**Hand-over after the customer visit: folding camera quadcopter with its travel case**

The customer is a consumer brand that has its products made under contract. Its buyers are travellers who film outdoors and leave larger aircraft at home. It wants 400,000 sets a year, each an aircraft and a hard case.

**Aircraft**
- At most 850 g ready to fly. Folded, with propellers on: 220 x 120 x 95 mm.
- Hovers 20 minutes on about 100 W, at 0 to 40 °C, and can lift twice its weight.
- Runs on 11.4 V. The battery must fit the brand's charging hub: ten blades at 1.9 mm pitch, 10 A each. It is changed without tools.
- Keeps the picture steady from the horizon to straight down, and in upright format, while the aircraft leans up to 30°.
- The camera is covered against sand and stays 10 mm clear of the ground.
- Holds its place indoors and sees obstacles ahead.
- Memory card and USB socket can be reached without tools.
- A propeller of the wrong hand must not go on.

**Case**
- Cabin luggage: at most 550 x 400 x 200 mm, and 4.3 kg with the aircraft but without accessories.
- IP67, and easy to open after a flight.
- Also carries the charging hub (73 x 24 x 77 mm), mains adapter (48 x 112 x 32), controller (32 x 66 x 84), power bank adapter (26 x 20 x 39) and two soft pouches (46 x 40 x 80).

**Price**
280 euros a set ex works, without accessories. The brand compared this with hand-built aircraft and won't pay for handwork.

**Our side**
We are a moulder and die caster with an electronics line. Two limits: tools for pieces over 300 mm long must open straight, with no side cores, and plastic pieces may be drilled in a jig but not milled.

---

## What has to be lifted, and on how much power

At the 850 g limit each rotor carries 2.1 N in hover. The least power that moves the air is T × √(T / 2ρA) per rotor. Blades, motors and electronics together return perhaps 45% of the battery's power, so 100 W allows about 45 W of ideal power.

| Choice | Option | Result |
|---|---|---|
| Propeller | 150 mm, rigid | 58 W ideal: out of reach |
| | **211 mm, folding blades** | 42 W ideal at 850 g, 34 W at the expected 743 g |
| Folded arms | all four level, side by side | 56 mm hull + four 26 mm heads = 160 mm: too wide |
| | rear arms level under the front ones | rear propeller reaches 55 mm above the ground line, front arm starts at 50 mm: they collide |
| | **front level, rear turned over** | 107 mm wide |
| Arms | carbon tubes in milled clamps | stiff, but bonded and aligned by hand: the price rules it out |
| | **moulded, hollow** | one shot, with seats and wire ways moulded in |

The pack has three 3.83 Ah cells: 3 × 3.8 V × 3.83 Ah = 43.7 Wh, or 26 minutes at 100 W.

The rear rotors stand 236 mm apart, so their tips clear by about 25 mm. Front and rear discs on one side clear by only 3 mm in plan, but the rear motor seats lie 27 mm lower.

## Arms that fold two ways

The front arm swings 115° about an upright pin in a slot of the shoulder, and the slot's walls are its stops. The rear arm turns 175° about a level, oblique axis. That lays it along the lower side with its motor upside down. In flight its lift presses it up against an ear on the frame, so the cams needn't hold it there.

All four hinges use the same shaft, slide cam and spring wire, which serves the price. A spring pushes a keyed cam with two lobes into grooves in the arm's cam. The detents lie past the open stops, by 5° in front and 4° behind, so the open arm is pressed on its stop. The wires pass round the front root in a groove, and through a channel inside the rear sleeve.

## Torque needed and torque there

The motors give 6.8 mN·m per ampere (60 / (2π × 1,400 rpm/V)). I expect hover at about 5,500 rpm, and thrust grows with speed squared, so 9,000 rpm gives about 4.9 N a rotor.

| Axis | Needed | Available |
|---|---|---|
| Rotor, hover | about 0.035 N·m in front (estimate) | 6 A: 0.041 N·m |
| Rotor, full throttle | 0.08 N·m | 12 A: 0.082 N·m, briefly |
| Front fold, held open | 0.08 motor reaction + 0.04 from the motor's 4° lean = 0.12 N·m | 63 N × 3.0 mm/rad = 0.19 N·m before friction |
| Rear fold, held up at rest | 52 g at 97 mm from the axis: 0.05 N·m | 61 N × 3.0 mm/rad = 0.18 N·m |
| Each camera axis | 0.5 mN·m (estimate) | listed at 8 mN·m; 2 to 3 is likelier at this size |

Each rotor shaft is 3 mm and runs in two flanged 3 x 7 x 3 bearings. With friction I expect a hinge to let go at about 0.45 N·m, or 4 N of hand force at the front motor.

## Propellers that can't be swapped

Each hub drops into a catch on the motor, turns 78° under a lip, and is held up by a spring. The anticlockwise hub's lugs are 32° wide and reach 7.6 mm from the shaft. The clockwise ones are 22° wide and reach 8.5 mm. One is too wide for the other's catch, the other too long.

## A steady camera behind a clear cover

Cropping the picture electronically can't look straight down, so the camera hangs on three direct-drive axes. Pitch and roll each travel 125° one way and 45° the other: 90° for the view and 35° for the aircraft's lean. A clear dome covers the camera and leaves 15° of yaw each way. Yaw therefore only steadies, and the aircraft itself turns to pan.

Four hollow silicone dampers carry the camera's mount. It should bounce at about 25 Hz, against 92 Hz from rotors in hover.

## Heat and current in a closed hull

Three processors face down. Pads carry their heat to a cast belly plate with fins, and a 25 mm fan draws air in behind the camera and out at the tail. A plastic belly would leave the processors to the fan alone.

Four contact blades serve each pole, so 40 A is available if they share evenly, against an estimated 38 A at full throttle on a spent pack. The worst blade's current has to be worked out with the larger motors, and the throttle capped if it passes 10 A. Two cameras look ahead. Two more look down beside a pair of ultrasonic transducers, for holding place indoors.

## A case that seals and still opens

The tongue of the base squeezes the lid's gasket with about 470 N. A cabin pressure difference of 0.25 bar on the 386 x 274 mm opening would put 2.6 kN on the lid, so a membrane vent lets air pass.

The case's tools have no side cores. Each hinge knuckle is therefore open upward at its ends and downward in its middle, and together the three parts surround the pin.

## Materials and processes

| Pieces | Material | Process | What it asks of the shape |
|---|---|---|---|
| Frame, top cover, fan duct | PC-ABS | injection moulding | 1.2 mm walls, draft; the slanted rear bores are cored rough and drilled in a jig |
| Battery shells, latches | PC-ABS V0 | injection moulding, welded | window for each latch |
| Arms, legs, hubs, blades, case levers and claws | PA6-GF30 | injection moulding | arms open below, closed by glued covers |
| Belly plate, stereo bar, motor bases, camera links | aluminium A380 | die casting | 2° draft in the plate's pockets |
| Hinge shafts and cams | stainless steel 420 | metal injection moulding, hardened | a narrow flat for the arm cam's gate |
| Dome, lenses | PC | injection moulding | open back leans for the mould |
| Dampers | silicone | rubber moulding | one fold, hollow |
| Case base, lid | PP | injection moulding | straight pull |
| Case foams | foam | moulded | drafted pockets in the base's |

Rotor stators and magnet rings, the camera's three axis motors, bearings, fan, cameras, cells, connectors and screws are bought.

## Order of assembly and service

1. Motors are built and screwed into the arms; the covers are glued on.
2. Rear arms enter the frame and get their hinge cartridges; then the front arms slide into their slots and take theirs from below.
3. Fan, drive board and battery plug go in from above, then the nose sensors. The camera is hung from below.
4. The main board goes in from below. The nose leads hang through the open hull and are plugged in there.
5. Belly plate, top cover, battery, dome and propellers follow.
6. The case's base gets its vent, handle, latches and lid, and last its foam.

For service, eight screws free the belly plate. The top cover has six from above and two from below. The battery is welded shut and replaced whole, so its contacts can't be changed alone.

## Check against the brief

| Target | Verdict |
|---|---|
| Aircraft 850 g | met as drawn, expected 743 g; to be weighed again with larger motors |
| Folded 220 x 120 x 95 mm | met as drawn, 199 x 107 x 86 mm; to be checked again with larger motors |
| 20 min on 100 W | missed on the estimate of motor heat, see below; energy suffices (26 min at 100 W); the torques above and 29 W of stator loss make about 98 W before the electronics, a return of 35% at best, not 45%, so the power must be worked out again with larger motors; power and motor heat to be tested |
| Twice its weight | to be tested; front rotors need 4.3 N of an estimated 4.9 N, and 4.8 N if larger motors bring the aircraft to 850 g, so those must be sized to give more |
| 0 to 40 °C | missed on the same estimate; to be tested; see below |
| 11.4 V, hub contacts, battery change | met in voltage, ten blades at 1.9 mm pitch and two finger latches; current per blade open, see above |
| Camera at 30° lean | met in travel for a lean forward or back; missed for a 30° lean sideways once the camera looks more than 28° down; steadiness to be tested |
| Camera covered, 10 mm clear | clearance met, 12 mm under the dome; cover against sand missed: the dome is open at the back, and on its left a slot about 5 mm wide leads up into the gimbal bay; see below |
| Indoor hold, obstacles | to be tested |
| Card and USB without tools | access met: two soft doors beside the main board, which is drawn bare and is to carry both sockets |
| Wrong propeller | met: 32° lugs against 26° gaps, 8.5 mm reach against 7.9 mm |
| Case size | met, 413 x 341 x 173 mm |
| Set 4.3 kg | met, 3.84 kg |
| IP67, opening after a flight | to be tested |
| Accessories | met, each has room in the foam |
| 280 euros | not costed; moulded arms and shared hinge pieces serve it, but 83 screws and the wires threaded through arms and gimbal mean handwork; pieces and assembly time at 400,000 sets a year have to be costed before release |

**Weak spots.** Motor cooling is the serious one. An estimate gives the stators 29 W of loss and 440 to 560 °C, against the 130 °C that they bear. Whether the propellers' wash cools them enough needs a bench run before anything is tooled. On this estimate the motors fail, so before release larger ones with less loss must replace them, sized to stay under 130 °C in hover at 40 °C outside. They must still fold past the hull, which the rear motors' heads now clear by only about 2 mm; their added weight must fit the 107 g left under the limit, and raises the lift needed.

Sand can still reach the camera. Before release the dome needs a rim that closes the slot on its left, and a fine mesh from its back edge to the hull. The fan draws through both openings, so the mesh alone must then let enough air pass. Laid flat across the dome's edge, it would stand only 0.5 mm from the camera's pitch arm at full yaw, while the gimbal floats by 1.5 mm. The mesh's shape, its open area and the room behind the camera have to be worked out together, and then tested with sand.

The dome's 15° of yaw costs steadiness. When the aircraft leans sideways by 30°, holding the view at an angle δ below the horizon takes a yaw of atan(0.5 × tan δ), which passes 15° at δ = 28°. Looking straight down, the picture then follows a sideways lean. Will the brand accept that beyond 28°? If not, the pitch motor must carry the yaw motor instead of hanging from it, with at least 35° of yaw each way, and a larger bay and dome that stay 10 mm off the ground, clear the folding rear motors and keep within the folded limit. None of these changes is in the model yet: it still has the smaller motors, no mesh behind the dome, the open slot beside it and 15° of yaw each way.

The centre of mass lies an estimated 18 mm ahead of the rotors' middle, so the front pair carries 58% of the weight. The rear hinge's folded detent lies only 1° past its stop, less than the play in its keys, so a folded rear arm may rattle. The folded stop must come sooner by more than that play, and the folded height be checked again.

design.py (build123d, millimetres) builds the pieces and their assembly, and ends with product, the parts list, where each made piece names the folder of its shop programs. Its other words: bodies: what moves as one, the first standing still; joins: how the copies of a body hold; joints: a tree, each at 0 in the pose drawn; stops: copies that meet at the end of a range; followers: pushed along until they touch; springs: their two ends; cables: drawn only; order: each copy with the way it comes from, and how far; show: about six seconds of the product at work; yearly: how many are made in a year; spec: the ratings, loads, sizes and flows of such a product; drives: what moves each axis; tools: tool points with their payload; balances: it walks, flies, swims or balances. Part 1 of 4:

FILE: design.py
"""Folding camera quadcopter, standing on the foam of its open hard case."""
import functools
import math

from build123d import *


# ---- Aircraft: x across, y toward the tail, z up from the soles of the legs ----
WALL, DRAFT, RIB = 1.2, 0.7, 1.4
COVE, TIGHT_COVE = WALL / 2, 0.3  # radius of the inside corners, and of those that a mating edge lies in
SHUT_OFF, CAST_DRAFT = 3, 2  # lean where a mould's halves slide shut; draft in the heat plate's pockets
PILOT, CLEAR, HEAD_SEAT, BOSS = 1.6, 2.2, 4.0, 4.2  # for M2 thread-forming screws
BELLY_Z, KEEL_Z, WAIST_Z, DECK_Z, CHIN_Z, RIM_Z = 9, 13, 31, 39, 45.5, 66.5
HULL_DRAFT = 1.5
HULL_HALF = [(16.5, -42, 2), (17.5, -26, 4), (28, -13, 4), (28, 90, 5), (17, 101.5, 4)]
NOSE_HALF = [(23.5, -91.5), (38.5, -68), (41.5, -12), (29.3, -1)]
NOSE_FACETS = [((26, -60, CHIN_Z), (41, -60, 48.3), (26, 0, CHIN_Z)), ((0, -64, CHIN_Z), (0, -89.5, 57), (20, -64, CHIN_Z)),
               ((0, -91.5, RIM_Z), (0, -89.5, 57), (20, -91.5, RIM_Z)), ((23.5, -91.5, RIM_Z), (38.5, -68, RIM_Z), (36.5, -67, 50))]
ROOF = [(-100, 23.5, 67.8), (-48, 22.8, 74.6), (4, 21.3, 76.6), (56, 18.3, 73.1), (108, 11.6, 63.2)]  # y, half width and height of the ridge
CROWN, NOSE_SLOPE, BACK_SLOPE = 0.6, 0.33, 0.6
BAY_HALF, BAY_Z = [(19, -81, 2), (26, -75, 2), (26, -62), (27.8, -59), (27.8, -43.5, 1)], 58.2
EYE_X, EYE_Y, EYE_Z = 31.2, -81, 60.4
WELL_Z, STEP_Z, WELL_FRONT, STEP_Y, TRAY_Y, LEDGE_Z = 41.5, 48.2, -24.1, -11, -6.5, 46
BATTERY_HALF = [(22, -24, 2), (28.7, -1, 3), (28.7, 30), (27.6, 70.5, 3), (16, 76.8, 4)]
GRILLE_SCREW, SHOULDER_SCREW, WAIST_SCREW, TAIL_SCREW, CHEEK_SCREW = (13, -37.5), (21.5, -14.5), (23.4, 30), (20.3, 91), (33.5, -59)
COVER_SEATS = [(SHOULDER_SCREW, STEP_Z), (WAIST_SCREW, WELL_Z), (TAIL_SCREW, LEDGE_Z)]
BOARD_SCREWS = [(20.5, 0), (20.5, 60)]
BAR_SCREW, BAR_Z, COMPASS_SCREW, COMPASS_Z = (19, -77), 63.7, (0, -84.5), 63
COMPASS_PEG, PEG_D = (10, COMPASS_SCREW[1]), 1.2
PLUG_SCREW, PLUG_Y, PLUG_Z = (13.5, -20), -19, 41
GPS_SCREW, GPS_Z = (15.5, -39), 70.2
MAIN_Z, BOARD = 18.5, 1.0
CAN_Y, CAN, CAN_WALL, CHIP, PEDESTAL_Z = (2, 15, 66.3), (30, 12.5, 2.3), 0.3, (9, 1.2), 15.4
DOOR_Y, DOOR_LONG, DOOR_TOP, TAIL_LENS_WIDE, TAIL_LENS_TOP = 43, 16, 21.5, 28, 23
SONARS, DOWN_EYES, FOOT_X, FOOT_Y = (27, 53), (-10, 78), 14.5, 72
FAN_Y, FAN_Z, FAN, FAN_THICK, FAN_LEDGE = -30, 29.5, 25, 6, 3
BUTTON_Y, BUTTON_D, LAMPS_Y, LAMP_PITCH, LATCH_Y, LATCH_Z = 5, 14, 22, 7, 16, 53
LAMP_HOLE, LAMP_PEG = 1.9, 1.5
LEAF_X, LEAF_THICK, LEAF_WIDE, LATCH_BARB, PAD_X, PAD_STOP_X = 26.2, 1.6, 14, 0.8, 28.1, 25.3
SWITCH_HIGH, SWITCH_TRAVEL, BUTTON_PLAY = 2, 0.25, 0.3
CELL, CELL_Y, PACK_Z, PACK_SCREWS = (46, 76, 7.2), 29, 68.7, [(11, -10), (11, 44)]

# Arms: u along the arm from its hinge, v across toward the tail
FRONT_HINGE, FRONT_SWEEP, FRONT_FOLD, FRONT_REACH = (34, -23.5), -24, 115, 117.1
ROOT_R, ROOT_Z0, ROOT_Z1, FRONT_Z0, FRONT_MOTOR_Z, FRONT_LEAN = 7.5, 52.5, 65, 49.6, 58.4, 4
FLANGE_Z, COVER_SCREW, LUG_TURN = 51.1, (34, -40), -115
REAR_PIVOT, REAR_SWEEP, REAR_AXIS, REAR_FOLD, REAR_MOTOR = (36.5, 74.5, WAIST_Z), 38, -26, 175, (106.5, 4, 0)
REAR_R, PIVOT_BORE, SLEEVE_D, JOINT_S, FLANGE_S, KEEPER_S, KEEPER_TURN = 10, 14.5, 14.3, -3.4, -16.5, -6.6, 35  # s runs outward along the pivot
EAR_ROOT_Z, EAR_RIM_Z = 45.6, 43
CHANNEL_D, CHANNEL_TURN, CHANNEL_HALF = 12.4, -13, 24  # the wires' way inside the sleeve
HEAD_R, LEG_TOP, LEG_FOOT, LEG_SCREWS = 13, (119.5, -6.5), (107.2, -7), [(4.4, 8.2), (-8.6, 3.2)]
LEG_PLATE, LEG_SEAT = 1.5, 1  # how far the leg's flange rises into the head, and how far under the screws' bosses
LUG_R, LUG_DEEP, HINGE_BORE, CAM_Z, CAM_LIFT, CAM_R, CAM_TOP, CAM_FLATS = 10.5, 4.8, 9, 9.2, 0.8, 4.3, 11.9, 7.6
LOBE, FLANK, CAM_LEAD, KEY_D, KEY_FLATS = 7, 19, 5, 4.4, 3  # half the lobe's tip, degrees of flank a mm, and how far each detent lies past its stop
REAR_LEAD, LEAD_IN = 4, 0.3  # the rear detents lie half a turn apart, this far past the open stop
FRONT_CAM_FIT, REAR_CAM_FIT = -0.02, 0.02  # on each flat of an arm cam: the rear one sits tight, for its short lead allows no backlash
SPRING_SEAT, SLIDE_CAM_Z, HINGE_SPRING = -0.5, 6.5, dict(wire=1.2, outer=7.4, active_coils=2, free_length=8.2, ends="closed and ground")  # 52 to 87 N

# Rotor: z up from the arm's head
BELL_D, BELL_Z, CAP_Z, CATCH_Z, SHAFT_D, MOTOR_PCD, CATCH_PCD = 25, 11, 13, 16.2, 3, 16, 17.6
BASE_Z0, TUBE_Z, TUBE_D, BEARING_D, SEAT_Z = -1.5, 9.3, 9.2, 7, -2.5
HUB_Z, CUFF, BLADE_PIVOT, PIN_D, PROP_D, PROP_PITCH = 19.3, 3, 8.3, 2.5, 211, 76
BLADE_Z, PLATE_Z = HUB_Z + 0.2 + CUFF / 2, HUB_Z + 0.4 + CUFF
BLADE = [(7, -3.2, 3.2, 2.0), (17, -9.2, 5.7, 2.2), (28, -14, 7, 2.1), (62, -10.3, 5.9, 1.5), (PROP_D / 2 - BLADE_PIVOT, -6.4, 4.3, 1.15)]  # span, trailing edge, leading edge, thickness
BAYONET, BAYONET_PUSH, BAYONET_CLOCK, WING = 78, 0.65, 40, 2.2
LUGS = {"CCW": (16, 7.6), "CW": (11, 8.5)}  # half angle and reach: one is too wide for the other's catch, one too long
COLLAR_D, COLLAR_HIGH, WAVE_HIGH = 4.48, 1, 0.3
RIVET_D, RIVET_HIGH = 3.2, 0.45  # the blade pin's closing head
PROP_SPRING = dict(wire=0.5, outer=5.4, active_coils=3, free_length=8.5)

# Gimbal: the three axes cross at one point
GIMBAL, PANCAKE_D, PANCAKE, PANCAKE_PCD, LINK = (0, -66, 34), 16, 6.5, 8, 2.2
CAMERA_D, CAMERA_FRONT, CAMERA_BACK, PITCH_FACE, YAW_FACE = 22, -16, 9, 15, 22.8
TRAVEL = {"yaw": (-15, 15), "pitch": (-125, 45), "roll": (-125, 45)}  # level, straight down and portrait, each with 35 degrees or more to spare for the aircraft's tilt
FINGER, STOP_R, STOP_LAP, YAW_LUG, HOLLOW = (148, 157), (8.4, 10.2), 1.5, 7, 4  # hard stops, and the bore of the motors' shafts
DAMPERS, DAMPER_BULB, DAMPER_D, DAMPER_NECK, DAMPER_WALL = [(16.5, -68.5), (16.5, -54)], 3.9, 8, 4.6, 0.6  # they stand round the gimbal's centre of weight
CARRIER_Z = GIMBAL[2] + YAW_FACE + PANCAKE
CARRIER_SCREWS, GIMBAL_BOARD_Z = [(9, -41), (9, -56)], CARRIER_Z + WALL + 1.3
DOME_R, DOME_Z, DOME_TABS, DOME_WALLS = 22, 34.5, (-57.2, -49.8), [(22.45, 1), (-27.3, -1)]
DOME_BACK = [(0, -44.8, CHIN_Z), (9, -44.8, CHIN_Z), (0, -43, KEEL_Z)]  # the open back leans, for the mould shuts on it
DOME_CORNER = [(-19, -44.8, CHIN_Z), (-28, -48.8, CHIN_Z), (-19, -43, KEEL_Z)]  # the folding rear motor passes here

# ---- Case: origin on the floor under its middle ----
CASE_RIM, CASE_FLOOR, CASE_WALL, CASE_DRAFT, CASE_X, CASE_Y, CASE_R, LEDGE = 112, 8, 3.2, 5, 197, 141, 30, 4
FLANGE_X, FLANGE_Y, SHELF_Y, NOTCH, HASP = 206.5, 150.5, -169.5, (97.5, 142), (173.5, -160)
SKIRT_Z, TAB_X, TAB_Z = 100, (160, 174.5), 91
TONGUE, FOAM_Z, LID_DEEP, LID_OPEN = 2.5, 111.5, 53, 112
HINGE_Y, KNUCKLE_R, KNUCKLE, KNUCKLE_X, CASE_PIN = 156.5, 4.3, 20, 24, 3
LATCH_X, LEVER_PIVOT, CLAW_PIVOT, LEVER_OPEN, CLAW_OPEN = sum(NOTCH) / 2, (-161, 98), (-0.5, -13), 46, 22
LOCK_Z, LEVER_HALF, LEVER_FACE, TIGHT_EYE = -28, 16.5, -7.8, CASE_PIN - 0.05
LOCK_TRAVEL, TENON, BOLT_Z, TOOTH_Y, LOCK_SPRING_Y, LOCK_LEDGE = 2.2, (6, 2), -27.3, (12, 16), -0.8, -40.3  # from the lever's pivot
BOLT_HALF, BOLT_BARB, RUNNER_X, RUNNER_Z = 5, 1.4, 3.3, -42
LOCK_SPRING = dict(wire=0.4, outer=4, active_coils=8, free_length=14)  # 2.4 to 3.7 N
CLAW_HALF, CLAW_RIVET_D, CLAW_RIVET_HIGH = 21.5, 4.2, 0.9  # the claw pin's heads
HANDLE_PIVOT, HANDLE_X, HANDLE_DROP, GRIP_D, GRIP_LONG, VENT_Z, VENT_HIGH = LEVER_PIVOT, 68, 48, 22, 88, 90, 9
EGG_PITCH, EGG_DEEP, FOAM_OVER = (45, 49), 18, 1
PERCH, PERCH_TURN = (-32.5, -35.5, 107.78), (-4.28, -0.66, -17.8)


def polar(r, angle, centre=(0, 0)):
    return centre[0] + r * math.cos(math.radians(angle)), centre[1] + r * math.sin(math.radians(angle))


def both(half):
    """A plan from its +x half."""
    return [*half, *((-p[0], *p[1:]) for p in reversed(half))]


def pairs(*spots):
    return [(s * x, y) for x, y in spots for s in (1, -1)]


def rect(x0, x1, y0, y1, r=0):
    return [(x0, y0, r), (x1, y0, r), (x1, y1, r), (x0, y1, r)]


def outline(plan, grow=0.0, z=0.0):
    """The wire through corners (x, y) or (x, y, radius), moved outward by grow."""
    p = [Vector(c[0], c[1], z) for c in plan]
    hand = math.copysign(1, sum(a.X * b.Y - a.Y * b.X for a, b in zip(p, p[1:] + p[:1])))
    corners = []
    for k, c in enumerate(plan):
        a, b = (p[k] - p[k - 1]).normalized(), (p[(k + 1) % len(p)] - p[k]).normalized()
        turn = math.atan2(a.cross(b).Z, a.dot(b))
        out = Vector(a.Y + b.Y, -a.X - b.X).normalized() * hand
        tip, bulge = p[k] + out * (grow / math.cos(turn / 2)), math.copysign(1, turn * hand)
        r = max(c[2] + grow * bulge, 0.15) if len(c) > 2 and c[2] else 0
        leg = r * math.tan(abs(turn) / 2)
        corners.append((tip - a * leg, tip - out * (bulge * r * (1 / math.cos(turn / 2) - 1)), tip + b * leg))
    edges = []
    for k, (start, middle, end) in enumerate(corners):
        if (end - start).length > 1e-6:
            edges.append(Edge.make_three_point_arc(start, middle, end))
        if (corners[(k + 1) % len(p)][0] - end).length > 1e-6:
            edges.append(Edge.make_line(end, corners[(k + 1) % len(p)][0]))
    return Wire(edges)


def prism(plan, z0, z1, draft=0.0, grow=0.0, at=Plane.XY):
    """The plan at z0, drawn to z1; it narrows on the way by draft."""
    if not draft:
        return Solid.extrude(at * Face(outline(plan, grow, z0)), at.z_dir * (z1 - z0))
    return Solid.make_loft([at * outline(plan, grow, z0), at * outline(plan, grow - abs(z1 - z0) * math.tan(math.radians(draft)), z1)], True)


def block(x0, x1, y0, y1, z0, z1, draft=0.0, at=Plane.XY):
    return prism(rect(x0, x1, y0, y1), z0, z1, draft, at=at)


def post(spot, d, z0, z1, draft=0.0, at=Plane.XY):
    """A round boss or hole, d across at z0."""
    foot = Plane(at.from_local_coords((*spot, z0)), x_dir=at.x_dir, z_dir=at.z_dir * math.copysign(1, z1 - z0))
    if not draft:
        return Solid.make_cylinder(d / 2, abs(z1 - z0), foot)
    return Solid.make_cone(d / 2, d / 2 - abs(z1 - z0) * math.tan(math.radians(draft)), abs(z1 - z0), foot)


def turned(profile, at=Plane.XY, angle=360):
    """A profile of (radius, z) or (radius, z, corner radius), revolved about z."""
    return at * Solid.revolve(Plane.XZ * Face(outline(profile)), angle, Axis.Z)


def facet(solid, corners, inside, wall=0.0):
    """What is left of the solid on the side of inside, a wall's thickness back from the plane through three corners."""
    a, b, c = map(Vector, corners)
    normal = (b - a).cross(c - a).normalized()
    normal *= -math.copysign(1, normal.dot(Vector(inside) - a))
    return solid.cut(block(-500, 500, -500, 500, -wall, 500, at=Plane(a, z_dir=normal)))


def flip(solid):
    return solid.mirror(Plane.YZ)


def twins(*solids):
    return [*solids, *map(flip, solids)]


def ridges(solid, above):
    """The sharp outer edges of a solid that lie above a height."""
    sides = {}
    for face in solid.faces():
        for edge in face.edges():
            sides.setdefault(edge, []).append((face.normal_at(edge @ 0.5), edge % 0.5))
    sharp = lambda a, b: a[0].get_angle(b[0]) > 40 and a[0].cross(b[0]).dot(a[1]) > 0
    return [edge for edge, pair in sides.items() if len(pair) == 2 and sharp(*pair) and edge.bounding_box().min.Z > above]


def coved(room, above, radius=COVE, where=lambda middle: True, longer=0):
    """The room with its edges above a height rounded, so that the walls round it meet in a radius."""
    return room.solid().fillet(radius, [edge for edge in ridges(room.solid(), above) if where(edge @ 0.5) and edge.length > longer])


def coved_halves(room, above, radius=COVE, where=lambda middle: True, longer=0):
    half = coved(room & block(0, 500, -500, 500, -500, 500), above, radius, lambda middle: middle.X > 0.01 and where(middle), longer)
    return half.fuse(flip(half))


def cut(*solids):
    add(list(solids), mode=Mode.SUBTRACT)


ALONG_X, ALONG_Y = Plane.YZ, Plane(origin=(0, 0, 0), x_dir=(1, 0, 0), z_dir=(0, -1, 0))  # plans in (y, z) drawn along +x; in (x, z) along -y
HINGE = Plane(origin=(*FRONT_HINGE, 0), x_dir=(*polar(1, FRONT_SWEEP), 0), z_dir=(0, 0, 1))
PIVOT = Plane(origin=REAR_PIVOT, x_dir=(*polar(1, REAR_AXIS + 90), 0), z_dir=(*polar(1, REAR_AXIS), 0))
PIVOT_SIDE = Plane(origin=REAR_PIVOT, x_dir=(0, 0, 1), z_dir=PIVOT.x_dir)  # plans in (height, s)
ARM_PIVOT = Plane(origin=(0, 0, 0), x_dir=(*polar(1, REAR_AXIS - REAR_SWEEP + 90), 0), z_dir=(*polar(1, REAR_AXIS - REAR_SWEEP), 0))
KEEPER = Plane(origin=PIVOT.from_local_coords((0, 0, KEEPER_S)), x_dir=PIVOT.z_dir, z_dir=PIVOT.x_dir * math.cos(math.radians(KEEPER_TURN)) + Vector(0, 0, math.sin(math.radians(KEEPER_TURN))))
LEAN_WAY = polar(math.tan(math.radians(FRONT_LEAN)), 90 - FRONT_SWEEP)
FRONT_SEAT = Plane(origin=(FRONT_REACH, 0, FRONT_MOTOR_Z), x_dir=(1, 0, -LEAN_WAY[0]), z_dir=(*LEAN_WAY, 1))
REAR_SEAT = Plane(origin=REAR_MOTOR)
LUG_SCREW = polar(LUG_R, LUG_TURN, FRONT_HINGE)
HULL, NOSE, BAY, BATTERY = both(HULL_HALF), both(NOSE_HALF), both(BAY_HALF), both(BATTERY_HALF)
HUMP = both([(28.3, 66), (28.3, 75, 2), (19, 80.5, 5), (16, 101.8, 5)])
HULL_TOP = (DECK_Z - KEEL_Z) * math.tan(math.radians(HULL_DRAFT))
SLOT = [polar(26, FRONT_SWEEP, polar(ROOT_R + 0.03, FRONT_SWEEP - 90, FRONT_HINGE)), (26.1, -28.23, 6.5), (26.1, -22.5), (31.3, -0.55), (55, -0.55)]
HINGE_COVER = [(39.6, -14.5, 1.5), (37.9, -50, 2), (33.5, -52, 2), (30, -47, 2), (26.3, -38, 3), (26.3, -19, 2), (30, -14.5, 2)]


# ---- Skin of the body ----
@functools.cache
def roof(slope, wall=0.0):
    """The arched back with a facet down each side."""
    wires = []
    for y, half, z in ROOF:
        z, eave = z - wall * math.hypot(1, slope), slope * (46 - half)
        side = [(half, y, z), (46, y, z - eave), (46, y, 30), (-46, y, 30), (-46, y, z - eave), (-half, y, z)]
        wires.append(Wire([*(Edge.make_line(a, b) for a, b in zip(side, side[1:])), Edge.make_three_point_arc(side[-1], (0, y, z + CROWN), side[0])]))
    return Solid.make_loft(wires)


@functools.cache
def nose(wall=0.0, top=RIM_Z):
    solid = prism(NOSE, top, CHIN_Z + wall, HULL_DRAFT, (top - RIM_Z) * math.tan(math.radians(HULL_DRAFT)) - wall)
    for corners in NOSE_FACETS:
        for s in (1, -1) if corners[0][0] else (1,):
            solid = facet(solid, [(s * x, y, z) for x, y, z in corners], (0, -40, 60), wall)
    return solid


def hull(wall=0.0, top=CHIN_Z + 1):
    return prism(HULL, KEEL_Z, top, -HULL_DRAFT, -wall)


def hull_rooms():
    """Above and below the waist, where the two halves of the mould meet."""
    grow = -WALL - (WAIST_Z - KEEL_Z) * math.tan(math.radians(0.6))
    upper = prism(HULL, WAIST_Z, CHIN_Z + 3, -HULL_DRAFT, (WAIST_Z - KEEL_Z) * math.tan(math.radians(HULL_DRAFT)) - WALL)
    return upper.cut(*twins(slot_housing())), prism(HULL, WAIST_Z, KEEL_Z - 1, -0.6, grow)


def slot_housing():
    return prism(SLOT, RIM_Z, WAIST_Z - 1, -DRAFT, 1.0)


def nose_room():
    """Inside the nose, round the housings of the hinges and the gimbal bay."""
    housings = twins(slot_housing(), prism(HINGE_COVER, ROOT_Z0 - 0.2, CHIN_Z - 1, -DRAFT, 0.6), block(25.7, 42, -95, -74.5, RIM_Z + 1, CHIN_Z - 1, -DRAFT))
    rear = block(-30, 30, -10, 5, CHIN_Z + 2, RIM_Z + 0.5, -DRAFT)
    room = nose(WALL, RIM_Z + 0.5).fuse(rear).cut(*housings, prism(BAY, CHIN_Z - 1, BAY_Z + WALL, DRAFT, WALL))
    across, flank = lambda p: p.X < 20, lambda p: p.X > 28 and not -50 < p.Y < -36
    return coved_halves(room, CHIN_Z, where=lambda p: p.Z < ROOT_Z1 and p.Y < STEP_Y and (across(p) or flank(p)), longer=7)


def bay_room():
    """With a notch in the middle of its front edge."""
    return coved(prism(BAY, CHIN_Z - 1, BAY_Z, DRAFT), CHIN_Z).fuse(block(-6, 6, -82.2, -80, CHIN_Z - 1, 54.3, DRAFT))


def arm_slot():
    """The front arm swings in it; its two walls are the arm's stops."""
    slot = prism(SLOT, ROOT_Z0 - 1, ROOT_Z1 + 1) & prism([(24, ROOT_Z0 - 0.1), (60, ROOT_Z0 - 0.45), (60, ROOT_Z1 + 0.45), (24, ROOT_Z1 + 0.1)], -5, 60, at=ALONG_Y)
    return coved(slot, CHIN_Z, TIGHT_COVE, lambda middle: middle.X < 45 and middle.Y < -1)


def wire_window():
    return block(-27.6, -24.9, ROOT_Z0 + 0.3, ROOT_Z1 - 2.2, 23, 30, at=ALONG_X)


def grille_slots():
    return [prism(rect(x - 1.2, x + 1.2, 16.5, 43, 0.8), 39, 44, -1, at=ALONG_Y) for x in (4 * k - 12 for k in range(7))]


def tail_vents():
    return twins(*(prism(rect(19.5, 25, z, z + 1.5), -104, -91, 0.55, at=ALONG_Y) for z in (17 + 2.7 * k for k in range(5))))


def eye_bore():
    return post((EYE_X, EYE_Z), 8.6, 90, 70, 2.5, ALONG_Y)


def pivot_bore():
    return post((0, 0), PIVOT_BORE, JOINT_S + 1, FLANGE_S - 1, at=PIVOT)


def pivot_cores():
    """The mould roughs the slanted bore with a pin from the side and a blade from above, and a drill finishes it."""
    mouth = lambda d, x: Wire.make_circle(d / 2, Plane(PIVOT.from_local_coords((0, 0, JOINT_S)) + Vector(x, 0, 0), x_dir=PIVOT.x_dir, z_dir=PIVOT.z_dir))
    rough = post((0, 0), PIVOT_BORE - 0.3, JOINT_S + 0.5, FLANGE_S - 0.5, 1, PIVOT)
    side = Solid.make_loft([mouth(PIVOT_BORE - 0.6, 0.4), mouth(PIVOT_BORE - 1.4, -16)], True) & rough
    blade = prism([(22.6, 85.3), (24.6, 83.1), (29, 83.1), (29, 85.3), (23.7, 87.8)], WAIST_Z + REAR_R + 1, WAIST_Z - 8, 1)
    leaning = prism([(0, FLANGE_S - 0.45), (0, 0), (-8, 0), (-8, FLANGE_S - 0.03)], -11, 11, at=PIVOT_SIDE)
    return side, blade.cut(block(0, 50, 50, 120, 0, WAIST_Z).cut(rough & leaning))


def flange_pocket():
    """Under the shoulder: the recess for the hinge cover, with a nick for the stub of its gate, and the pocket for the cartridge's flange."""
    pocket = coved(prism(HINGE_COVER, CHIN_Z - 1, FLANGE_Z, DRAFT, -0.7), CHIN_Z).fuse(post(FRONT_HINGE, 11, CHIN_Z - 1, FLANGE_Z, DRAFT), post(LUG_SCREW, 5.2, CHIN_Z - 1, FLANGE_Z, DRAFT))
    nick = block(FRONT_HINGE[0] - 1.7, FRONT_HINGE[0] + 1.7, HINGE_COVER[0][1] - 0.5, HINGE_COVER[0][1] + 0.8, CHIN_Z - 1, FLANGE_Z)
    recess = prism(HINGE_COVER, CHIN_Z - 1, FLANGE_Z, 0, 0.1).fuse(nick).cut(nose().moved(Pos(0, 0, 1)))
    return pocket.cut(post(COVER_SCREW, BOSS + 0.6, FLANGE_Z + 1, 49.4, 2)).fuse(recess)


def pilot(spot, z0, z1):
    """The cored hole for a thread-forming screw."""
    return post(spot, PILOT + 0.1, z0, z1, 0.9)


def pillar(spot, z0, z1, wall_x):
    """A screw pillar with its rib to the side wall, thickest at the waist."""
    rib = rect(spot[0], wall_x, spot[1] - RIB / 2, spot[1] + RIB / 2)
    ends = [z for z in (z0, z1) if z != WAIST_Z]
    return [*(post(spot, BOSS + 0.2, WAIST_Z, z, 0.55) for z in ends), *(prism(rib, WAIST_Z, min(z, DECK_Z - 1), 0.55) for z in ends)]


def frame_windows():
    """Notches in the keel for the doors and the tail lens."""
    doors = twins(block(25, 31, DOOR_Y - DOOR_LONG / 2, DOOR_Y + DOOR_LONG / 2, DOOR_TOP, KEEL_Z - 1, -1))
    return [*doors, block(-TAIL_LENS_WIDE / 2, TAIL_LENS_WIDE / 2, 98, 105, TAIL_LENS_TOP, KEEL_Z - 1, -1)]


def deck_windows():
    """In the roof of the gimbal bay: for the yaw motor, the dampers and the catches of the dome."""
    z0, z1 = BAY_Z - 0.5, BAY_Z + WALL + 0.5
    return [prism(rect(-9.5, 9.5, -75.5, -50, 6), z0, z1), *(post(s, DAMPER_NECK, z0, z1) for s in pairs(*DAMPERS)), *(block(*sorted((x + 0.1 * s, x - 2.1 * s)), *DOME_TABS, z0, z1) for x, s in DOME_WALLS)]


def fan_way():
    z0, z1 = FAN_Z - FAN / 2, WAIST_Z + 1
    return block(-16.15, 16.15, FAN_Y - FAN_THICK, FAN_Y + FAN_THICK, z0, z1, -0.55) & block(-20, 20, FAN_Y - FAN_LEDGE / 2, FAN_Y + FAN_LEDGE / 2, z0, z1, -SHUT_OFF)


def frame_moulding():
    top_room, keel_room = hull_rooms()
    with BuildPart() as frame:
        add([hull(), nose(), *twins(prism(rect(25, 37.4, EYE_Y, -66, 1.5), RIM_Z, 54.2, 3))])
        cut(top_room, keel_room)
        cut(nose_room())
        cut(block(-29.4, 29.4, TRAY_Y, 110, DECK_Z, RIM_Z + 1, -DRAFT).cut(*twins(slot_housing() & nose())))  # the top cover and the battery lie here
        cut(bay_room().cut(hull()), *twins(arm_slot(), eye_bore()))
        cut(*twins(flange_pocket(), wire_window()), *deck_windows(), *frame_windows(), *grille_slots(), *tail_vents())
        # Rear pivots: a tube through the wall, the seat of the cartridge's lug, and the ear that stops the arm, thickest at its root
        tube = post((0, 0), 2 * REAR_R + 0.2, FLANGE_S, JOINT_S - 0.1, 0.6, PIVOT) & prism([(0, FLANGE_S), (11, FLANGE_S + 0.15), (11, 0), (-11, 0), (-11, FLANGE_S + 0.15)], -11, 11, at=PIVOT_SIDE)
        seat = prism([(-2.3, 8), (2.3, 8), (2.3, LUG_R + 2.3, 2.2), (-2.3, LUG_R + 2.3, 2.2)], FLANGE_S, FLANGE_S + 5.2, at=PIVOT)
        ear = prism([(29.42, 65.5), (42.1, 73.5, 4), (42.1, 83.5, 3), (29.42, 90.5)], WAIST_Z + REAR_R - 1.7, EAR_ROOT_Z + 1, DRAFT)
        ear = facet(ear, [(29.3, 60, EAR_ROOT_Z), (29.3, 90, EAR_ROOT_Z), (42, 60, EAR_RIM_Z)], REAR_PIVOT)
        stop_faces = [prism(rect(-30, 30, REAR_R - 0.15, 30), -20, 20, 0.65, at=PIVOT).rotate(Axis(REAR_PIVOT, PIVOT.z_dir), a) for a in (0, 180 - REAR_FOLD)]
        ear &= stop_faces[0].fuse(stop_faces[1])
        outboard = prism([(28, 20), (50, 20), (50, 50), (29.5, 50), (29.35, DECK_Z), (28, DECK_Z)], -100, -60, at=ALONG_Y)
        web = prism(rect(-REAR_R - 1.6, 6.5, 0, REAR_R + 0.6), FLANGE_S, JOINT_S - 0.1, 0.6, at=PIVOT) & outboard
        pad = prism([polar(r, KEEPER_TURN + a) for r, a in ((9, -14), (11.2, -10.5), (11.2, 10.5), (11.1, 36), (9, 36))], FLANGE_S + 1, JOINT_S - 0.1, 0.55, 0.07, PIVOT) & outboard
        add(twins(tube, seat, ear, web, pad))
        cut(*twins(*pivot_cores()))
        # Pillars for the heat plate, the boards, the battery plug and the top cover
        inner = [*pillar(GRILLE_SCREW, KEEL_Z, WAIST_Z, 16.2), *pillar(SHOULDER_SCREW, KEEL_Z, STEP_Z - 2.6, 25.6), *pillar(WAIST_SCREW, KEEL_Z, WELL_Z - 2.6, 27.5), *pillar(TAIL_SCREW, KEEL_Z, LEDGE_Z - 2.6, 25.4)]
        inner += [s for spot in BOARD_SCREWS for s in pillar(spot, MAIN_Z + BOARD, WAIST_Z, 27.5)] + pillar(PLUG_SCREW, 26, PLUG_Z, 21.4)
        add(twins(*inner))
        # The fan stands on two ledges
        add(twins(block(10, 16.4, FAN_Y - FAN_LEDGE / 2, FAN_Y + FAN_LEDGE / 2, FAN_Z - FAN / 2, FAN_Z - FAN / 2 - 1.4)))
        cut(fan_way())
        # Bosses in the nose
        bosses = [post(LUG_SCREW, BOSS + 0.4, FLANGE_Z + 0.3, 57.5, DRAFT).cut(arm_slot()), post(COVER_SCREW, BOSS + 0.4, FLANGE_Z, 55.5, DRAFT), post(CHEEK_SCREW, 6.4, 46, 51.6, 1) & nose(0.5), post(BAR_SCREW, BOSS + 0.4, BAY_Z + 0.3, BAR_Z, DRAFT)]
        add([*twins(*bosses), post(COMPASS_SCREW, BOSS + 0.4, 53, COMPASS_Z, DRAFT) & nose(0.6)])
        add(twins(post(COMPASS_PEG, 2.8, 53, COMPASS_Z, DRAFT) & nose(0.6), post(COMPASS_PEG, PEG_D, COMPASS_Z, COMPASS_Z + 1.2, 1)))  # two pegs set the compass square
        ribs = [block(28, 39.6, -46.6, -45.4, 49, 57, DRAFT), *(block(x - 0.6, x + 0.6, -90, -81.5, 54, 61.5, DRAFT) for x in (10, 17))]
        add([*twins(*(r & nose(0.6) for r in ribs)), block(-1.9, 1.9, -84, -81.4, 50, BAY_Z + WALL - 0.2, DRAFT) & nose(0.6)])
        # The roof of each hinge pocket meets the flank in a radius
        roof_edges = frame.edges().filter_by_position(Axis.Z, ROOT_Z0 - 0.21, ROOT_Z0 - 0.19).filter_by_position(Axis.Y, COVER_SCREW[1] - 2, COVER_SCREW[1] + 2)
        fillet(roof_edges.filter_by(lambda edge: abs(edge.center().X) > 37), COVE)
        holes = [pilot(s, KEEL_Z - 1, KEEL_Z + 5.5) for s in (GRILLE_SCREW, SHOULDER_SCREW, WAIST_SCREW, TAIL_SCREW)]
        holes += [pilot(s, z, z - 7.6) for s, z in COVER_SEATS] + [pilot(PLUG_SCREW, PLUG_Z + 1, PLUG_Z - 5)]
        holes += [pilot(s, z0, z1) for s in BOARD_SCREWS for z0, z1 in ((MAIN_Z, MAIN_Z + 5.6), (WAIST_Z + 1, WAIST_Z - 4.6))] + [pilot(LUG_SCREW, FLANGE_Z - 1, 56), pilot(COVER_SCREW, 48, 54.3), pilot(BAR_SCREW, BAR_Z + 1, BAR_Z - 4.8)]
        holes += [post(CHEEK_SCREW, HEAD_SEAT + 0.1, 45, 50.4, 1), post(CHEEK_SCREW, CLEAR, 50, 52), post(FRONT_HINGE, HINGE_BORE, FLANGE_Z - 1, ROOT_Z0 + 1), post(FRONT_HINGE, 3.1, ROOT_Z1 - 1, RIM_Z + 1)]
        holes += [post(FRONT_HINGE, HINGE_BORE + 2 * LEAD_IN + 0.2, FLANGE_Z - 0.1, FLANGE_Z + LEAD_IN + 0.1, 45)]
        cut(*twins(*holes), pilot(COMPASS_SCREW, COMPASS_Z + 1, COMPASS_Z - 5))
    return frame.part


def make_frame():
    with BuildPart() as frame:
        add(frame_moulding())
        cut(*twins(pivot_bore()))
        cut(*twins(post((0, 0), PILOT, 6, 12, at=KEEPER), post((0, LUG_R), PILOT, FLANGE_S - 1, FLANGE_S + LUG_DEEP, at=PIVOT)))
    return frame.part


def well(grow=0.0):
    """The room that the battery takes in the top cover."""
    plan = both([(22.2, WELL_FRONT, 2), (29.1, -0.5), (34, -0.5), (34, 67.2), (16.1, 76.95, 4)])
    room = prism(plan, WELL_Z - grow, 82, -0.55, grow)
    step = [(-40, WELL_Z - grow - 1), (0, WELL_Z - grow - 1), (0, WELL_Z - grow), (STEP_Y - 0.2 - grow, WELL_Z - grow, COVE), (STEP_Y - 0.32 - grow, STEP_Z - grow, COVE), (-40, STEP_Z - grow)]
    return room.cut(prism(step, -40, 40, at=ALONG_X))


def cover_outside():
    brow = prism(NOSE, RIM_Z, 80, 2) & roof(NOSE_SLOPE)
    for s in (1, -1):
        brow = facet(brow, [(s * 41.5, -14, 69.2), (s * 29.3, -1, 71.9), (s * 22, -26, 76.6)], (0, 0, 0))
    tail = prism(HULL, DECK_Z, LEDGE_Z, 2, HULL_TOP) & block(-40, 40, TRAY_Y + 0.3, 110, 30, 60)
    hump = prism(HUMP, LEDGE_Z - 0.5, 80, 3) & roof(BACK_SLOPE)
    return brow, tail, hump


def cover_rooms(wall=WALL):
    brow = prism(NOSE, RIM_Z - 1, 80, 2, 0.03 - wall) & roof(NOSE_SLOPE, wall)
    for s in (1, -1):
        brow = facet(brow, [(s * 41.5, -14, 69.2), (s * 29.3, -1, 71.9), (s * 22, -26, 76.6)], (0, 0, 0), wall)
    tail = prism(HULL, DECK_Z - 1, LEDGE_Z - wall, 2, HULL_TOP + 0.03 - wall)
    hump = prism(HUMP, LEDGE_Z - 2, 80, 3, 0.08 - wall) & roof(BACK_SLOPE, wall)
    return brow, tail, hump


def cover_windows():
    """For the battery plug and the battery's latches."""
    plug = block(-11.2, 11.2, PLUG_Y - 3.2, PLUG_Y + 3.2, STEP_Z - 2, STEP_Z + 1)
    return [plug, *twins(block(23.2, LEAF_X + 0.1, LATCH_Y - 4.5, LATCH_Y + 4.5, WELL_Z - 2, WELL_Z + 1))]


def shoulder_way():
    """Under the brow's wing, beside the well; its sides lean, for the mould shuts on them."""
    return prism([(20.5, -28), (25.2, SHOULDER_SCREW[1]), (29.2, -0.9), (60, -0.9), (60, -28)], RIM_Z, DECK_Z - 1, -SHUT_OFF)


def make_top_cover():
    with BuildPart() as cover:
        add(list(cover_outside()))
        add(well(WALL) & block(-30, 30, -27, -4, 30, RIM_Z))  # front wall and step of the well
        brow, tail, hump = cover_rooms()
        cut(coved_halves(brow.cut(well(WALL)), RIM_Z, 0.4), coved(tail, DECK_Z).cut(well(WALL)), coved_halves(hump, LEDGE_Z).cut(well(WALL)))
        cut(coved(well(), DECK_Z, TIGHT_COVE, lambda middle: middle.Z < WELL_Z + 0.1 and middle.Y > 68))
        cut(*cover_windows(), *twins(post((0, 0), 2 * REAR_R + 0.7, FLANGE_S - 0.4, 2, at=PIVOT) & block(26, 50, 50, 100, 30, 50)))
        add(twins(*(post(s, 6, z - 0.4, z - 2.6) for s, z in COVER_SEATS)))
        cut(*twins(shoulder_way()))
        cut(*twins(*(hole for s, z in COVER_SEATS for hole in (post(s, HEAD_SEAT, z - 1.4, z + 0.5), post(s, CLEAR, z - 3, z)))))
        inner = [post(CHEEK_SCREW, BOSS, 51.6, 75, -0.55), post(GPS_SCREW, BOSS, GPS_Z, 78, -1), block(36.8, 37.8, -52, -40, RIM_Z - 1.5, 72, -DRAFT)]
        add(twins(*(s & roof(NOSE_SLOPE, 0.6) for s in inner)))
        cut(*twins(post(CHEEK_SCREW, PILOT, 51, 57), post(GPS_SCREW, PILOT, GPS_Z - 1, GPS_Z + 4.7)))
    return cover.part


def make_hinge_cover_left():
    with BuildPart() as lid:
        add((prism(HINGE_COVER, CHIN_Z - 1, FLANGE_Z) & nose()).cut(nose().moved(Pos(0, 0, 1))))
        add(post(COVER_SCREW, 6, 46, 49.4) & nose(0.5))
        cut(post(COVER_SCREW, HEAD_SEAT, 45, 48.4), post(COVER_SCREW, CLEAR, 48, 50))
    return lid.part


def make_hinge_cover_right():
    return mirror(make_hinge_cover_left(), Plane.YZ)


def plate_skin(wall=0.0):
    solid = prism(HULL, KEEL_Z + bool(wall), BELLY_Z + wall, 4, -wall)
    for s in (1, -1):
        solid = facet(solid, [(s * 18.5, 0, BELLY_Z), (s * 18.5, 50, BELLY_Z), (s * 28, 0, KEEL_Z - 1.4)], (0, 0, 20), wall)
    return facet(solid, [(0, 90, BELLY_Z), (10, 90, BELLY_Z), (0, 101.5, KEEL_Z - 1.4)], (0, 0, 20), wall)


def make_heat_plate():
    fin_pitch, floor = 3.5, KEEL_Z - 1
    screws = pairs(GRILLE_SCREW, SHOULDER_SCREW, WAIST_SCREW, TAIL_SCREW)
    feet = [rect(x - 2.6, x + 2.6, FOOT_Y - 12.1, FOOT_Y + 12.1, 0.3) for x in (FOOT_X, -FOOT_X)]
    with BuildPart() as plate:
        add(plate_skin())
        cut(plate_skin(WALL))
        add(block(-18.2, 18.2, -22, 88.5, BELLY_Z + 0.5, floor + WALL, 3))
        with BuildPart(mode=Mode.PRIVATE) as grooves:
            add([block(x - 1.15, x + 1.15, -20.5, 87, BELLY_Z - 0.1, floor, 3) for x in (fin_pitch * (k - 4.5) for k in range(10))])
            cut(*(post((0, y), 14.6, 8, 13, -3) for y in SONARS), *(post((0, y), 9.2, 8, 13, -3) for y in DOWN_EYES), *(prism(f, 8, 13, -CAST_DRAFT, 1.3) for f in feet))
        cut(grooves.part)
        add(block(-7.5, 7.5, -2.6, -1.4, floor + 0.1, BELLY_Z + 0.6, 3))  # a rib across the fins behind the front camera
        add([prism(rect(-8.2, 8.2, y - 5.2, y + 5.2, 1), floor + WALL, PEDESTAL_Z, 3) for y in CAN_Y])  # pedestals under the processors
        add([post(s, 6.2, KEEL_Z, BELLY_Z, -CAST_DRAFT) & plate_skin(0.5) for s in screws])
        cut(*(post(s, HEAD_SEAT + 0.3, 8, KEEL_Z - WALL, 1.5) for s in screws), *(post(s, 2.5, KEEL_Z, 8, -CAST_DRAFT) for s in screws))
        cut(*(post((0, y), 10.1, floor + WALL, 10, -CAST_DRAFT) for y in SONARS), *(post((0, y), 12.6, 8, 11, 18) for y in SONARS))
        cut(*(post((0, y), 5.7, floor + WALL, 10, -CAST_DRAFT) for y in DOWN_EYES), *(post((0, y), 7, 8, 11, 10) for y in DOWN_EYES), *(prism(f, KEEL_Z - WALL, 8, -CAST_DRAFT) for f in feet))
    return plate.part


def make_rear_foot():
    with BuildPart() as foot:
        with BuildSketch(Plane.YZ) as side:
            Polygon((-12, 0), (-11, -8), (-6, -10.8), (6, -10.8), (11, -8), (12, 0), align=None)
            fillet(side.vertices().filter_by(lambda v: v.Y < -1), 3)
            with Locations((0, -5.6)):
                SlotOverall(14, 4, mode=Mode.SUBTRACT)
        extrude(amount=2.5, both=True)
    return foot.part


def make_tail_lens():
    half, y = TAIL_LENS_WIDE / 2 - 0.05, HULL_HALF[-1][1] - WALL - 0.14
    with BuildPart() as lens:
        add(prism([(half, TAIL_LENS_TOP - 0.05), (-half, TAIL_LENS_TOP - 0.05), (-half - 0.17, KEEL_Z), (half + 0.17, KEEL_Z)], -y, -y - 1.7, at=ALONG_Y))
        add(block(-half - 1.2, half + 1.2, y - 1, y, KEEL_Z, TAIL_LENS_TOP + 1))
    return lens.part


DOOR_LIP = HULL_HALF[2][0] - WALL - 0.13


def make_door():
    half = DOOR_LONG / 2 + 0.15
    with BuildPart() as door:
        add([block(DOOR_LIP, 28.4, -half, half, DOOR_TOP, KEEL_Z, -1), block(DOOR_LIP - 0.55, DOOR_LIP, -half - 0.7, half + 0.7, KEEL_Z, DOOR_TOP)])
        cut(block(28, 29, -4, 4, KEEL_Z - 1, KEEL_Z + 1.4))
        cut(block(DOOR_LIP - 1, 27.3, -6.6, 6.6, MAIN_Z - 2, MAIN_Z + 0.2))  # room for the end of the card
    return door.part


DUCT_Y, DUCT_TOP = FAN_Y - FAN_THICK / 2 - WALL, 44.4


def make_fan_duct():
    """A bulkhead across the hull and a roof up to the grille: the fan draws outside air only, and the leads pass over it."""
    floor = BELLY_Z + WALL + 0.2
    with BuildPart() as duct:
        add(prism(both([(15.4, floor, 0.5), (15.45, WAIST_Z), (16.15, WAIST_Z), (16.45, DUCT_TOP)]), -DUCT_Y - WALL, -DUCT_Y, at=ALONG_Y))
        roof_side = [(DUCT_Y, DUCT_TOP), (-42, DUCT_TOP - 0.1), (-42, DUCT_TOP - 1.3), (DUCT_Y, DUCT_TOP - RIB)]
        add(prism(roof_side, -20, 20, at=ALONG_X) & prism(both([(15.8, -41.35, 0.8), (16.35, DUCT_Y)]), 40, 50))
        cut(post((0, FAN_Z), FAN - 1, 30, 36, at=ALONG_Y))
    return duct.part


def make_stereo_bar():
    plan = both([(21, -79.9, 2), (27.5, -72, 2), (28, -70, 0), (34.6, -70, 1), (34.6, -64.5, 1), (24.5, -64.5, 2), (24, -69.8, 2), (19, -74.4, 3), (11, -75.9, 3)])
    with BuildPart() as bar:
        add(prism(plan, BAR_Z, BAR_Z + WALL))
        add(prism(both([(15.5, -79.9), (15.5, -75.2), (11, -76)]), BAR_Z, BAR_Z + 2.9, 1.5, -0.01))
        cut(*(block(x - 3, x + 3, -78.8, -77, BAR_Z + 3, BAR_Z + WALL, 3) for x in (-11.1, -3.7, 3.7, 11.1)))
        add(twins(block(26.4, 27.85, -69.6, -65, BAR_Z, BAR_Z - 2.5)))  # each camera is set against this lip
        cut(*(post(s, 2.5, BAR_Z - 1, BAR_Z + 4) for s in pairs(BAR_SCREW)))
    return bar.part


# ---- Battery ----
def battery_step(drop=0.0):
    """The room under the battery's nose; its riser leans, for the moulds shut on it."""
    return block(-40, 40, -40, STEP_Y + 0.35, WELL_Z - 1, STEP_Z + 0.05 - drop, SHUT_OFF)


def battery_body(wall=0.0):
    solid = prism(BATTERY, WELL_Z + 0.05 - bool(wall), 80, 0.55, -wall) & roof(BACK_SLOPE, wall)
    return solid.cut(battery_step(bool(wall)))


def latch_window(grow=0.0):
    return prism(rect(LATCH_Y - 10.2, LATCH_Y + 10.2, LATCH_Z - 4.2, LATCH_Z + 4.2, 2.5), 26.5, 33, grow=grow, at=ALONG_X)


def gate_notch():
    """In the shell's rear rim: room for the stub of the base's gate."""
    return block(-2, 2, 74, 78, WELL_Z + 0.05 + WALL, WELL_Z - 1, -SHUT_OFF)


def make_battery_shell():
    with BuildPart() as shell:
        add(battery_body())
        cut(coved_halves(battery_body(WALL), LATCH_Z), gate_notch())
        add(twins(*(post(s, BOSS, PACK_Z + BOARD, 78, -1) & roof(BACK_SLOPE, 0.6) for s in PACK_SCREWS)))
        cut(*twins(latch_window(), *(post(s, PILOT, PACK_Z, PACK_Z + BOARD + 4.5) for s in PACK_SCREWS)))
        cut(post((0, BUTTON_Y), BUTTON_D + 0.4, 70, 80), *(post((0, LAMPS_Y + k * LAMP_PITCH), LAMP_HOLE, 70, 80) for k in range(4)))
    return shell.part


def make_battery_base():
    z0, z1 = WELL_Z + 0.05, STEP_Z + 0.05
    with BuildPart() as base:
        riser = lambda z: STEP_Y + 0.35 - (z - WELL_Z + 1) * math.tan(math.radians(SHUT_OFF))
        side = [(riser(z0), z0), (90, z0), (90, z0 + WALL), (riser(z0 + WALL) + WALL, z0 + WALL, 0.5), (riser(z1 + WALL) + WALL, z1 + WALL), (-30, z1 + WALL), (-30, z1), (riser(z1), z1, COVE)]
        add(prism(side, -40, 40, at=ALONG_X))
        add(prism(BATTERY, z0, 60, 0.55, -WALL - 0.02), mode=Mode.INTERSECT)
        add(twins(*(block(CELL[0] / 2 + 0.2, CELL[0] / 2 + 1.3, y, y + 18, z0 + WALL, z0 + 4) for y in (-7, 40))))  # cell guides
        add(twins(*(block(CELL[0] / 2 + 0.25, PAD_STOP_X, LATCH_Y + y, LATCH_Y + y + 5, z0 + WALL, LATCH_Z + 2, 0.55) for y in (-12.3, 7.3))))  # the latches' pads bottom on these
        cut(block(-10.2, 10.2, PLUG_Y - 2.2, PLUG_Y + 2.2, z1 - 1, z1 + 2), *twins(block(23.2, 30, LATCH_Y - 4.5, LATCH_Y + 4.5, z0 - 1, z0 + 2)))
    return base.part


def make_battery_latch():
    """A stiff leaf, welded at its top inside the shell. Its pad is sunk in the flank, so that a grip bears on the shell; a fingertip draws the barb from under the well's floor with about 12 N."""
    foot, under, tip, half = DECK_Z - 1, WELL_Z - WALL - 0.1, LEAF_X + 0.1 + LATCH_BARB, LEAF_WIDE / 2
    with BuildPart() as latch:
        add(prism(both([(4, foot), (4, 46), (half, 48), (half, 64.5)]), LEAF_X - LEAF_THICK, LEAF_X, at=ALONG_X))
        add(block(-half, half, 61.5, 64.5, LEAF_X - 0.1, 27.27, at=ALONG_X))
        add(prism([(LEAF_X - 0.1, foot), (LEAF_X, foot), (tip, under - 0.4), (tip, under), (LEAF_X - 0.1, under)], -4, 4, at=ALONG_Y))
        pad = rect(-10, 10, LATCH_Z - 4, LATCH_Z + 4, 2.3)
        add(prism(pad, 26, PAD_X, 1, at=ALONG_X))
        cut(*(block(y - 1.4, y + 1.4, LATCH_Z - 2.6, LATCH_Z + 2.6, 24, PAD_X - WALL, 1, ALONG_X) for y in (-4.2, 0, 4.2)))
    return latch.part


def make_button():
    """It stands on the switch with its rim clear of the shell, so that no tolerance holds the switch down."""
    with BuildPart() as button:
        add(turned([(0, 0), (1.3, 0), (1.3, 4.1), (BUTTON_D / 2 - 1.1, 4.1), (BUTTON_D / 2 - 1.1, 2.6), (BUTTON_D / 2 + 0.8, 2.6), (BUTTON_D / 2 + 0.8, 3.6), (BUTTON_D / 2, 3.6), (BUTTON_D / 2, 5.5, 0.3), (0, 5.3)]))
    return button.part


def make_light_pipe():
    """A collar on the first peg locates it in the shell; the other pegs have room for the glue and for the scatter of both mouldings."""
    with BuildPart() as pipe:
        add(block(-1.5, 1.5, LAMPS_Y - 2, LAMPS_Y + 3 * LAMP_PITCH + 2, 72, 73.2))
        add([post((0, LAMPS_Y + k * LAMP_PITCH), LAMP_PEG, 73, 78) & roof(BACK_SLOPE) for k in range(4)])
        add(post((0, LAMPS_Y), LAMP_HOLE - 0.06, 73, 78) & roof(BACK_SLOPE, 0.3))
    return pipe.part


# ---- Arms ----
def head_plan(centre, outer, inner):
    """The round head under a motor, flaring from an arm whose sides lie at v = outer and inner."""
    (u, v), leg = centre, HEAD_R * math.tan(math.radians(22.5))
    flare = lambda side, s: (u - leg - (HEAD_R - s * (side - v)), side, 5)
    return [flare(outer, -1), (u - leg, v - HEAD_R, HEAD_R), (u + HEAD_R, v - HEAD_R, HEAD_R), (u + HEAD_R, v + HEAD_R, HEAD_R), (u - leg, v + HEAD_R, HEAD_R), flare(inner, 1)]


FRONT_PLAN = [(-ROOT_R, -ROOT_R, ROOT_R), *head_plan((FRONT_REACH, 0), -ROOT_R, 2.5), (22, 2.5), (2.5, ROOT_R, ROOT_R), (-ROOT_R, ROOT_R, ROOT_R)]
REAR_PLAN = [(-14, -5), *((u, v, r if v > 0 else 0.5) if r < HEAD_R else (u, v, r) for u, v, r in head_plan(REAR_MOTOR[:2], -5, 5)), (-14, 5)]
LEG_AXIS = Vector(LEG_FOOT[0] - LEG_TOP[0], LEG_FOOT[1] - LEG_TOP[1], -(FRONT_Z0 - 1)).normalized()

LEG = Plane(origin=(*LEG_TOP, FRONT_Z0 - 1), x_dir=Vector(0, 1, 0).cross(LEG_AXIS), z_dir=LEG_AXIS)
LEG_SECTION = rect(-5.8, 5.8, -3.3, 3.3, 2.4)


def behind_step(shift=0.0):
    """The root's side of the slanted step, where the arm enters the shoulder."""
    return [(-20, -20), (shift, -20), (shift + 40, 20), (-20, 20)]


def under_root():
    return prism(behind_step(), ROOT_Z0, FRONT_Z0 - 1, -SHUT_OFF)


def front_top(wall=0.0):
    """All that lies under the top faces of the front arm: root, beam and head."""
    beam = block(10, 104, -20, 20, 40, 75)
    for corners in (((25, 2.5, 69.9), (96, 2.5, 66.2), (25, -7.5, 66.9)), ((13, -7.5, ROOT_Z1), (23, 2.5, ROOT_Z1), (26, 2.5, 69.9)), ((95, 0, 66.2), (95, 5, 66.2), (103.4, 0, FRONT_MOTOR_Z + 0.3))):
        beam = facet(beam, corners, (60, 0, 50), wall)
    return beam.fuse(block(-20, 30, -20, 20, 40, ROOT_Z1 - wall), block(-30, 20, -20, 20, -15, -wall, at=FRONT_SEAT))


def motor_seat(at):
    """The rounded triangle that keys the motor's base, with holes for its screws, shaft and wires."""
    seat = prism([(*polar(14.6, a), 3.6) for a in (0, 120, 240)], SEAT_Z, 1, -5, 0.1, at)
    return [seat, post((0, 0), 7.6, SEAT_Z + 0.5, -6, at=at), *(post(polar(MOTOR_PCD / 2, a), 2.4, SEAT_Z + 0.5, -6, at=at) for a in (0, 120, 240)), prism(rect(-11, -6.6, -4.8, 0.8, 1.4), 1, -6, 5, at=at)]


def hinge_boss():
    return post((0, 0), 11.1, 45, 70, -0.9)


def front_room():
    room = prism(FRONT_PLAN, FRONT_Z0 - 1, 75, DRAFT, -WALL) & front_top(WALL)
    return room.cut(block(-12, 20, -20, 20, SEAT_Z - WALL, 9, at=FRONT_SEAT), block(-20, 2.4, -20, 20, 40, 75, -DRAFT), hinge_boss())


def hinge_socket(clock, at):
    """For a cartridge that comes from below: bore, flats for the arm cam, room for the clip, journal."""
    keyed = post((0, 0), HINGE_BORE - 0.12, CAM_Z, CAM_TOP, at=at) & prism([polar(math.hypot(8, CAM_FLATS / 2), clock + a) for t in [math.degrees(math.atan2(CAM_FLATS / 2, 8))] for a in (t, 180 - t, 180 + t, -t)], 0, 20, at=at)
    return [post((0, 0), HINGE_BORE + 0.3, -1, CAM_Z + 0.15, 0.8, at), keyed, post((0, 0), 6.5, CAM_TOP - 1, CAM_TOP + 0.9, at=at), post((0, 0), 3.1, CAM_TOP, 16, at=at)]


FRONT_CLOCK = 90 - FRONT_FOLD / 2  # the two detents lie evenly about the arm cam's flats


def wire_groove():
    """Round the back of the root, open toward the body."""
    sector = prism([(0, 0), polar(14, 58), polar(14, 115), polar(14, 170), polar(14, 228)], ROOT_Z1 - WALL - 0.2, ROOT_Z0 - 1, -SHUT_OFF, -0.15)
    return sector.cut(hinge_boss())


def arm_window():
    return prism([(8, 4.6, 0.4), (11, -0.5, 0.4), (16.5, 2.4, 0.4)], ROOT_Z1 - 3, ROOT_Z1 + 1)


def lens_notch():
    return block(FRONT_REACH + 10, FRONT_REACH + 15, -4.5, 4.5, FRONT_Z0 + 4, FRONT_Z0 - 1, -SHUT_OFF)


def make_front_arm_left():
    with BuildPart() as arm:
        add(prism(FRONT_PLAN, FRONT_Z0, 75, DRAFT) & front_top())
        cut(coved(front_room(), FRONT_Z0, where=lambda middle: middle.X > 7 and not (94 < middle.X < 106 and middle.Y > 0)), wire_groove(), under_root())
        add([post((FRONT_REACH + u, v), BOSS, FRONT_Z0 + LEG_SEAT, FRONT_MOTOR_Z - 3, -1) for u, v in LEG_SCREWS])
        add(block(9.3, HEAD_R - 0.8, -1.7, 1.7, FRONT_Z0 + LEG_PLATE + 0.1, FRONT_MOTOR_Z - 3, -1, Plane((FRONT_REACH, 0, 0), x_dir=(*LEG_SCREWS[0], 0), z_dir=(0, 0, 1))))  # ties the outer boss to the wall
        cut(*motor_seat(FRONT_SEAT), *(post((FRONT_REACH + u, v), PILOT, FRONT_Z0 - 1, FRONT_Z0 + LEG_SEAT + 4.5) for u, v in LEG_SCREWS))
        cut(*hinge_socket(LUG_TURN - FRONT_SWEEP + FRONT_CLOCK, Plane.XY.offset(FLANGE_Z)))
        cut(arm_window(), lens_notch())
    return arm.part


def make_front_arm_right():
    return mirror(make_front_arm_left(), Plane.YZ)


def make_front_arm_cover_left():
    with BuildPart() as cover:
        add(prism(FRONT_PLAN, FRONT_Z0 - 1, FRONT_Z0) & block(0, 102.7, -20, 20, 40, 60))
        add(prism(FRONT_PLAN, FRONT_Z0, ROOT_Z0, 0, -WALL - 0.1) & prism(behind_step(1.5), 40, 60))
        add(block(30, 98, -6.2, 1.2, FRONT_Z0, FRONT_Z0 + 1.2))
        cut(block(31, 97, -5.2, 0.2, FRONT_Z0, FRONT_Z0 + 2), prism(behind_step(), 40, 60))
    return cover.part


def make_front_arm_cover_right():
    return mirror(make_front_arm_cover_left(), Plane.YZ)


def leg_room():
    return prism(LEG_SECTION, -4, 48, 0.55, -1.1, LEG)


def make_leg_left():
    with BuildPart() as leg:
        flange = Face(outline(FRONT_PLAN, 0, FRONT_Z0)) & block(103, 140, -20, 20, 40, 60)
        add(Solid.extrude(flange.faces()[0], LEG_AXIS / -LEG_AXIS.Z))
        disc = lambda u, v, d, z0, z1: Solid.extrude(Face(Wire.make_circle(d / 2, Plane((FRONT_REACH + u, v, FRONT_Z0 + z0)))), LEG_AXIS * ((z1 - z0) / LEG_AXIS.Z))
        add(disc(0, 0, 22.6, 0, LEG_PLATE).cut(*(disc(u, v, 5, LEG_SEAT, 2) for u, v in LEG_SCREWS), disc(17, 0, 17.4, 0, 2)))  # the flange fills the head's mouth, and is 2 mm thick under its screws
        add(prism(LEG_SECTION, -4, 55, 0.55, 0, LEG) & block(90, 140, -20, 20, 0, FRONT_Z0 - 0.5))
        cut(leg_room().cut(block(90, 140, -20, 20, -5, 1.4)))
        cut(*(Solid.extrude(Face(Wire.make_circle(1.3, Plane((FRONT_REACH + u + 0.5, v, FRONT_Z0 + 2)))), LEG_AXIS * 4) for u, v in LEG_SCREWS))
    return leg.part


def make_leg_right():
    return mirror(make_leg_left(), Plane.YZ)


def make_arm_lens():
    """Origin on the motor's axis, at the underside of the arm."""
    with BuildPart() as lens:
        add(block(10.3, 15, -4.45, 4.45, 3.95, 0, -SHUT_OFF) & turned([(0, 0), (HEAD_R + 1.2, 0, 1), (HEAD_R + 1.2, 3.95, 1), (0, 3.95)]))
        cut(block(9, 12, -3.2, 3.2, 1.15, 2.8))
    return lens.part


def rear_top(wall=0.0):
    neck = REAR_MOTOR[0] - HEAD_R
    beam = block(-20, neck + 0.8, -20, 20, -20, REAR_R - wall)
    for corners in (((12, 0, REAR_R), (12, 5, REAR_R), (neck - 5.2, 0, 6.5)), ((neck - 5.2, 0, 6.5), (neck - 5.2, 5, 6.5), (neck - 0.4, 0, REAR_MOTOR[2]))):
        beam = facet(beam, corners, (40, 0, 0), wall)
    return beam.fuse(block(80, 125, -20, 20, -20, REAR_MOTOR[2] - wall))


def rear_room():
    room = prism(REAR_PLAN, -REAR_R - 1, 12, DRAFT, 0.025 - WALL) & rear_top(WALL)
    return room.cut(block(-12, 20, -20, 20, SEAT_Z - WALL, 9, at=REAR_SEAT), prism([(-30, -30), (0.3, -30), (1.1, 30), (-30, 30)], -30, 30, at=ARM_PIVOT), block(-30, 30, -30, 30, -30, JOINT_S + 1.5, at=ARM_PIVOT).rotate(Axis((0, 0, 0), ARM_PIVOT.x_dir), DRAFT))
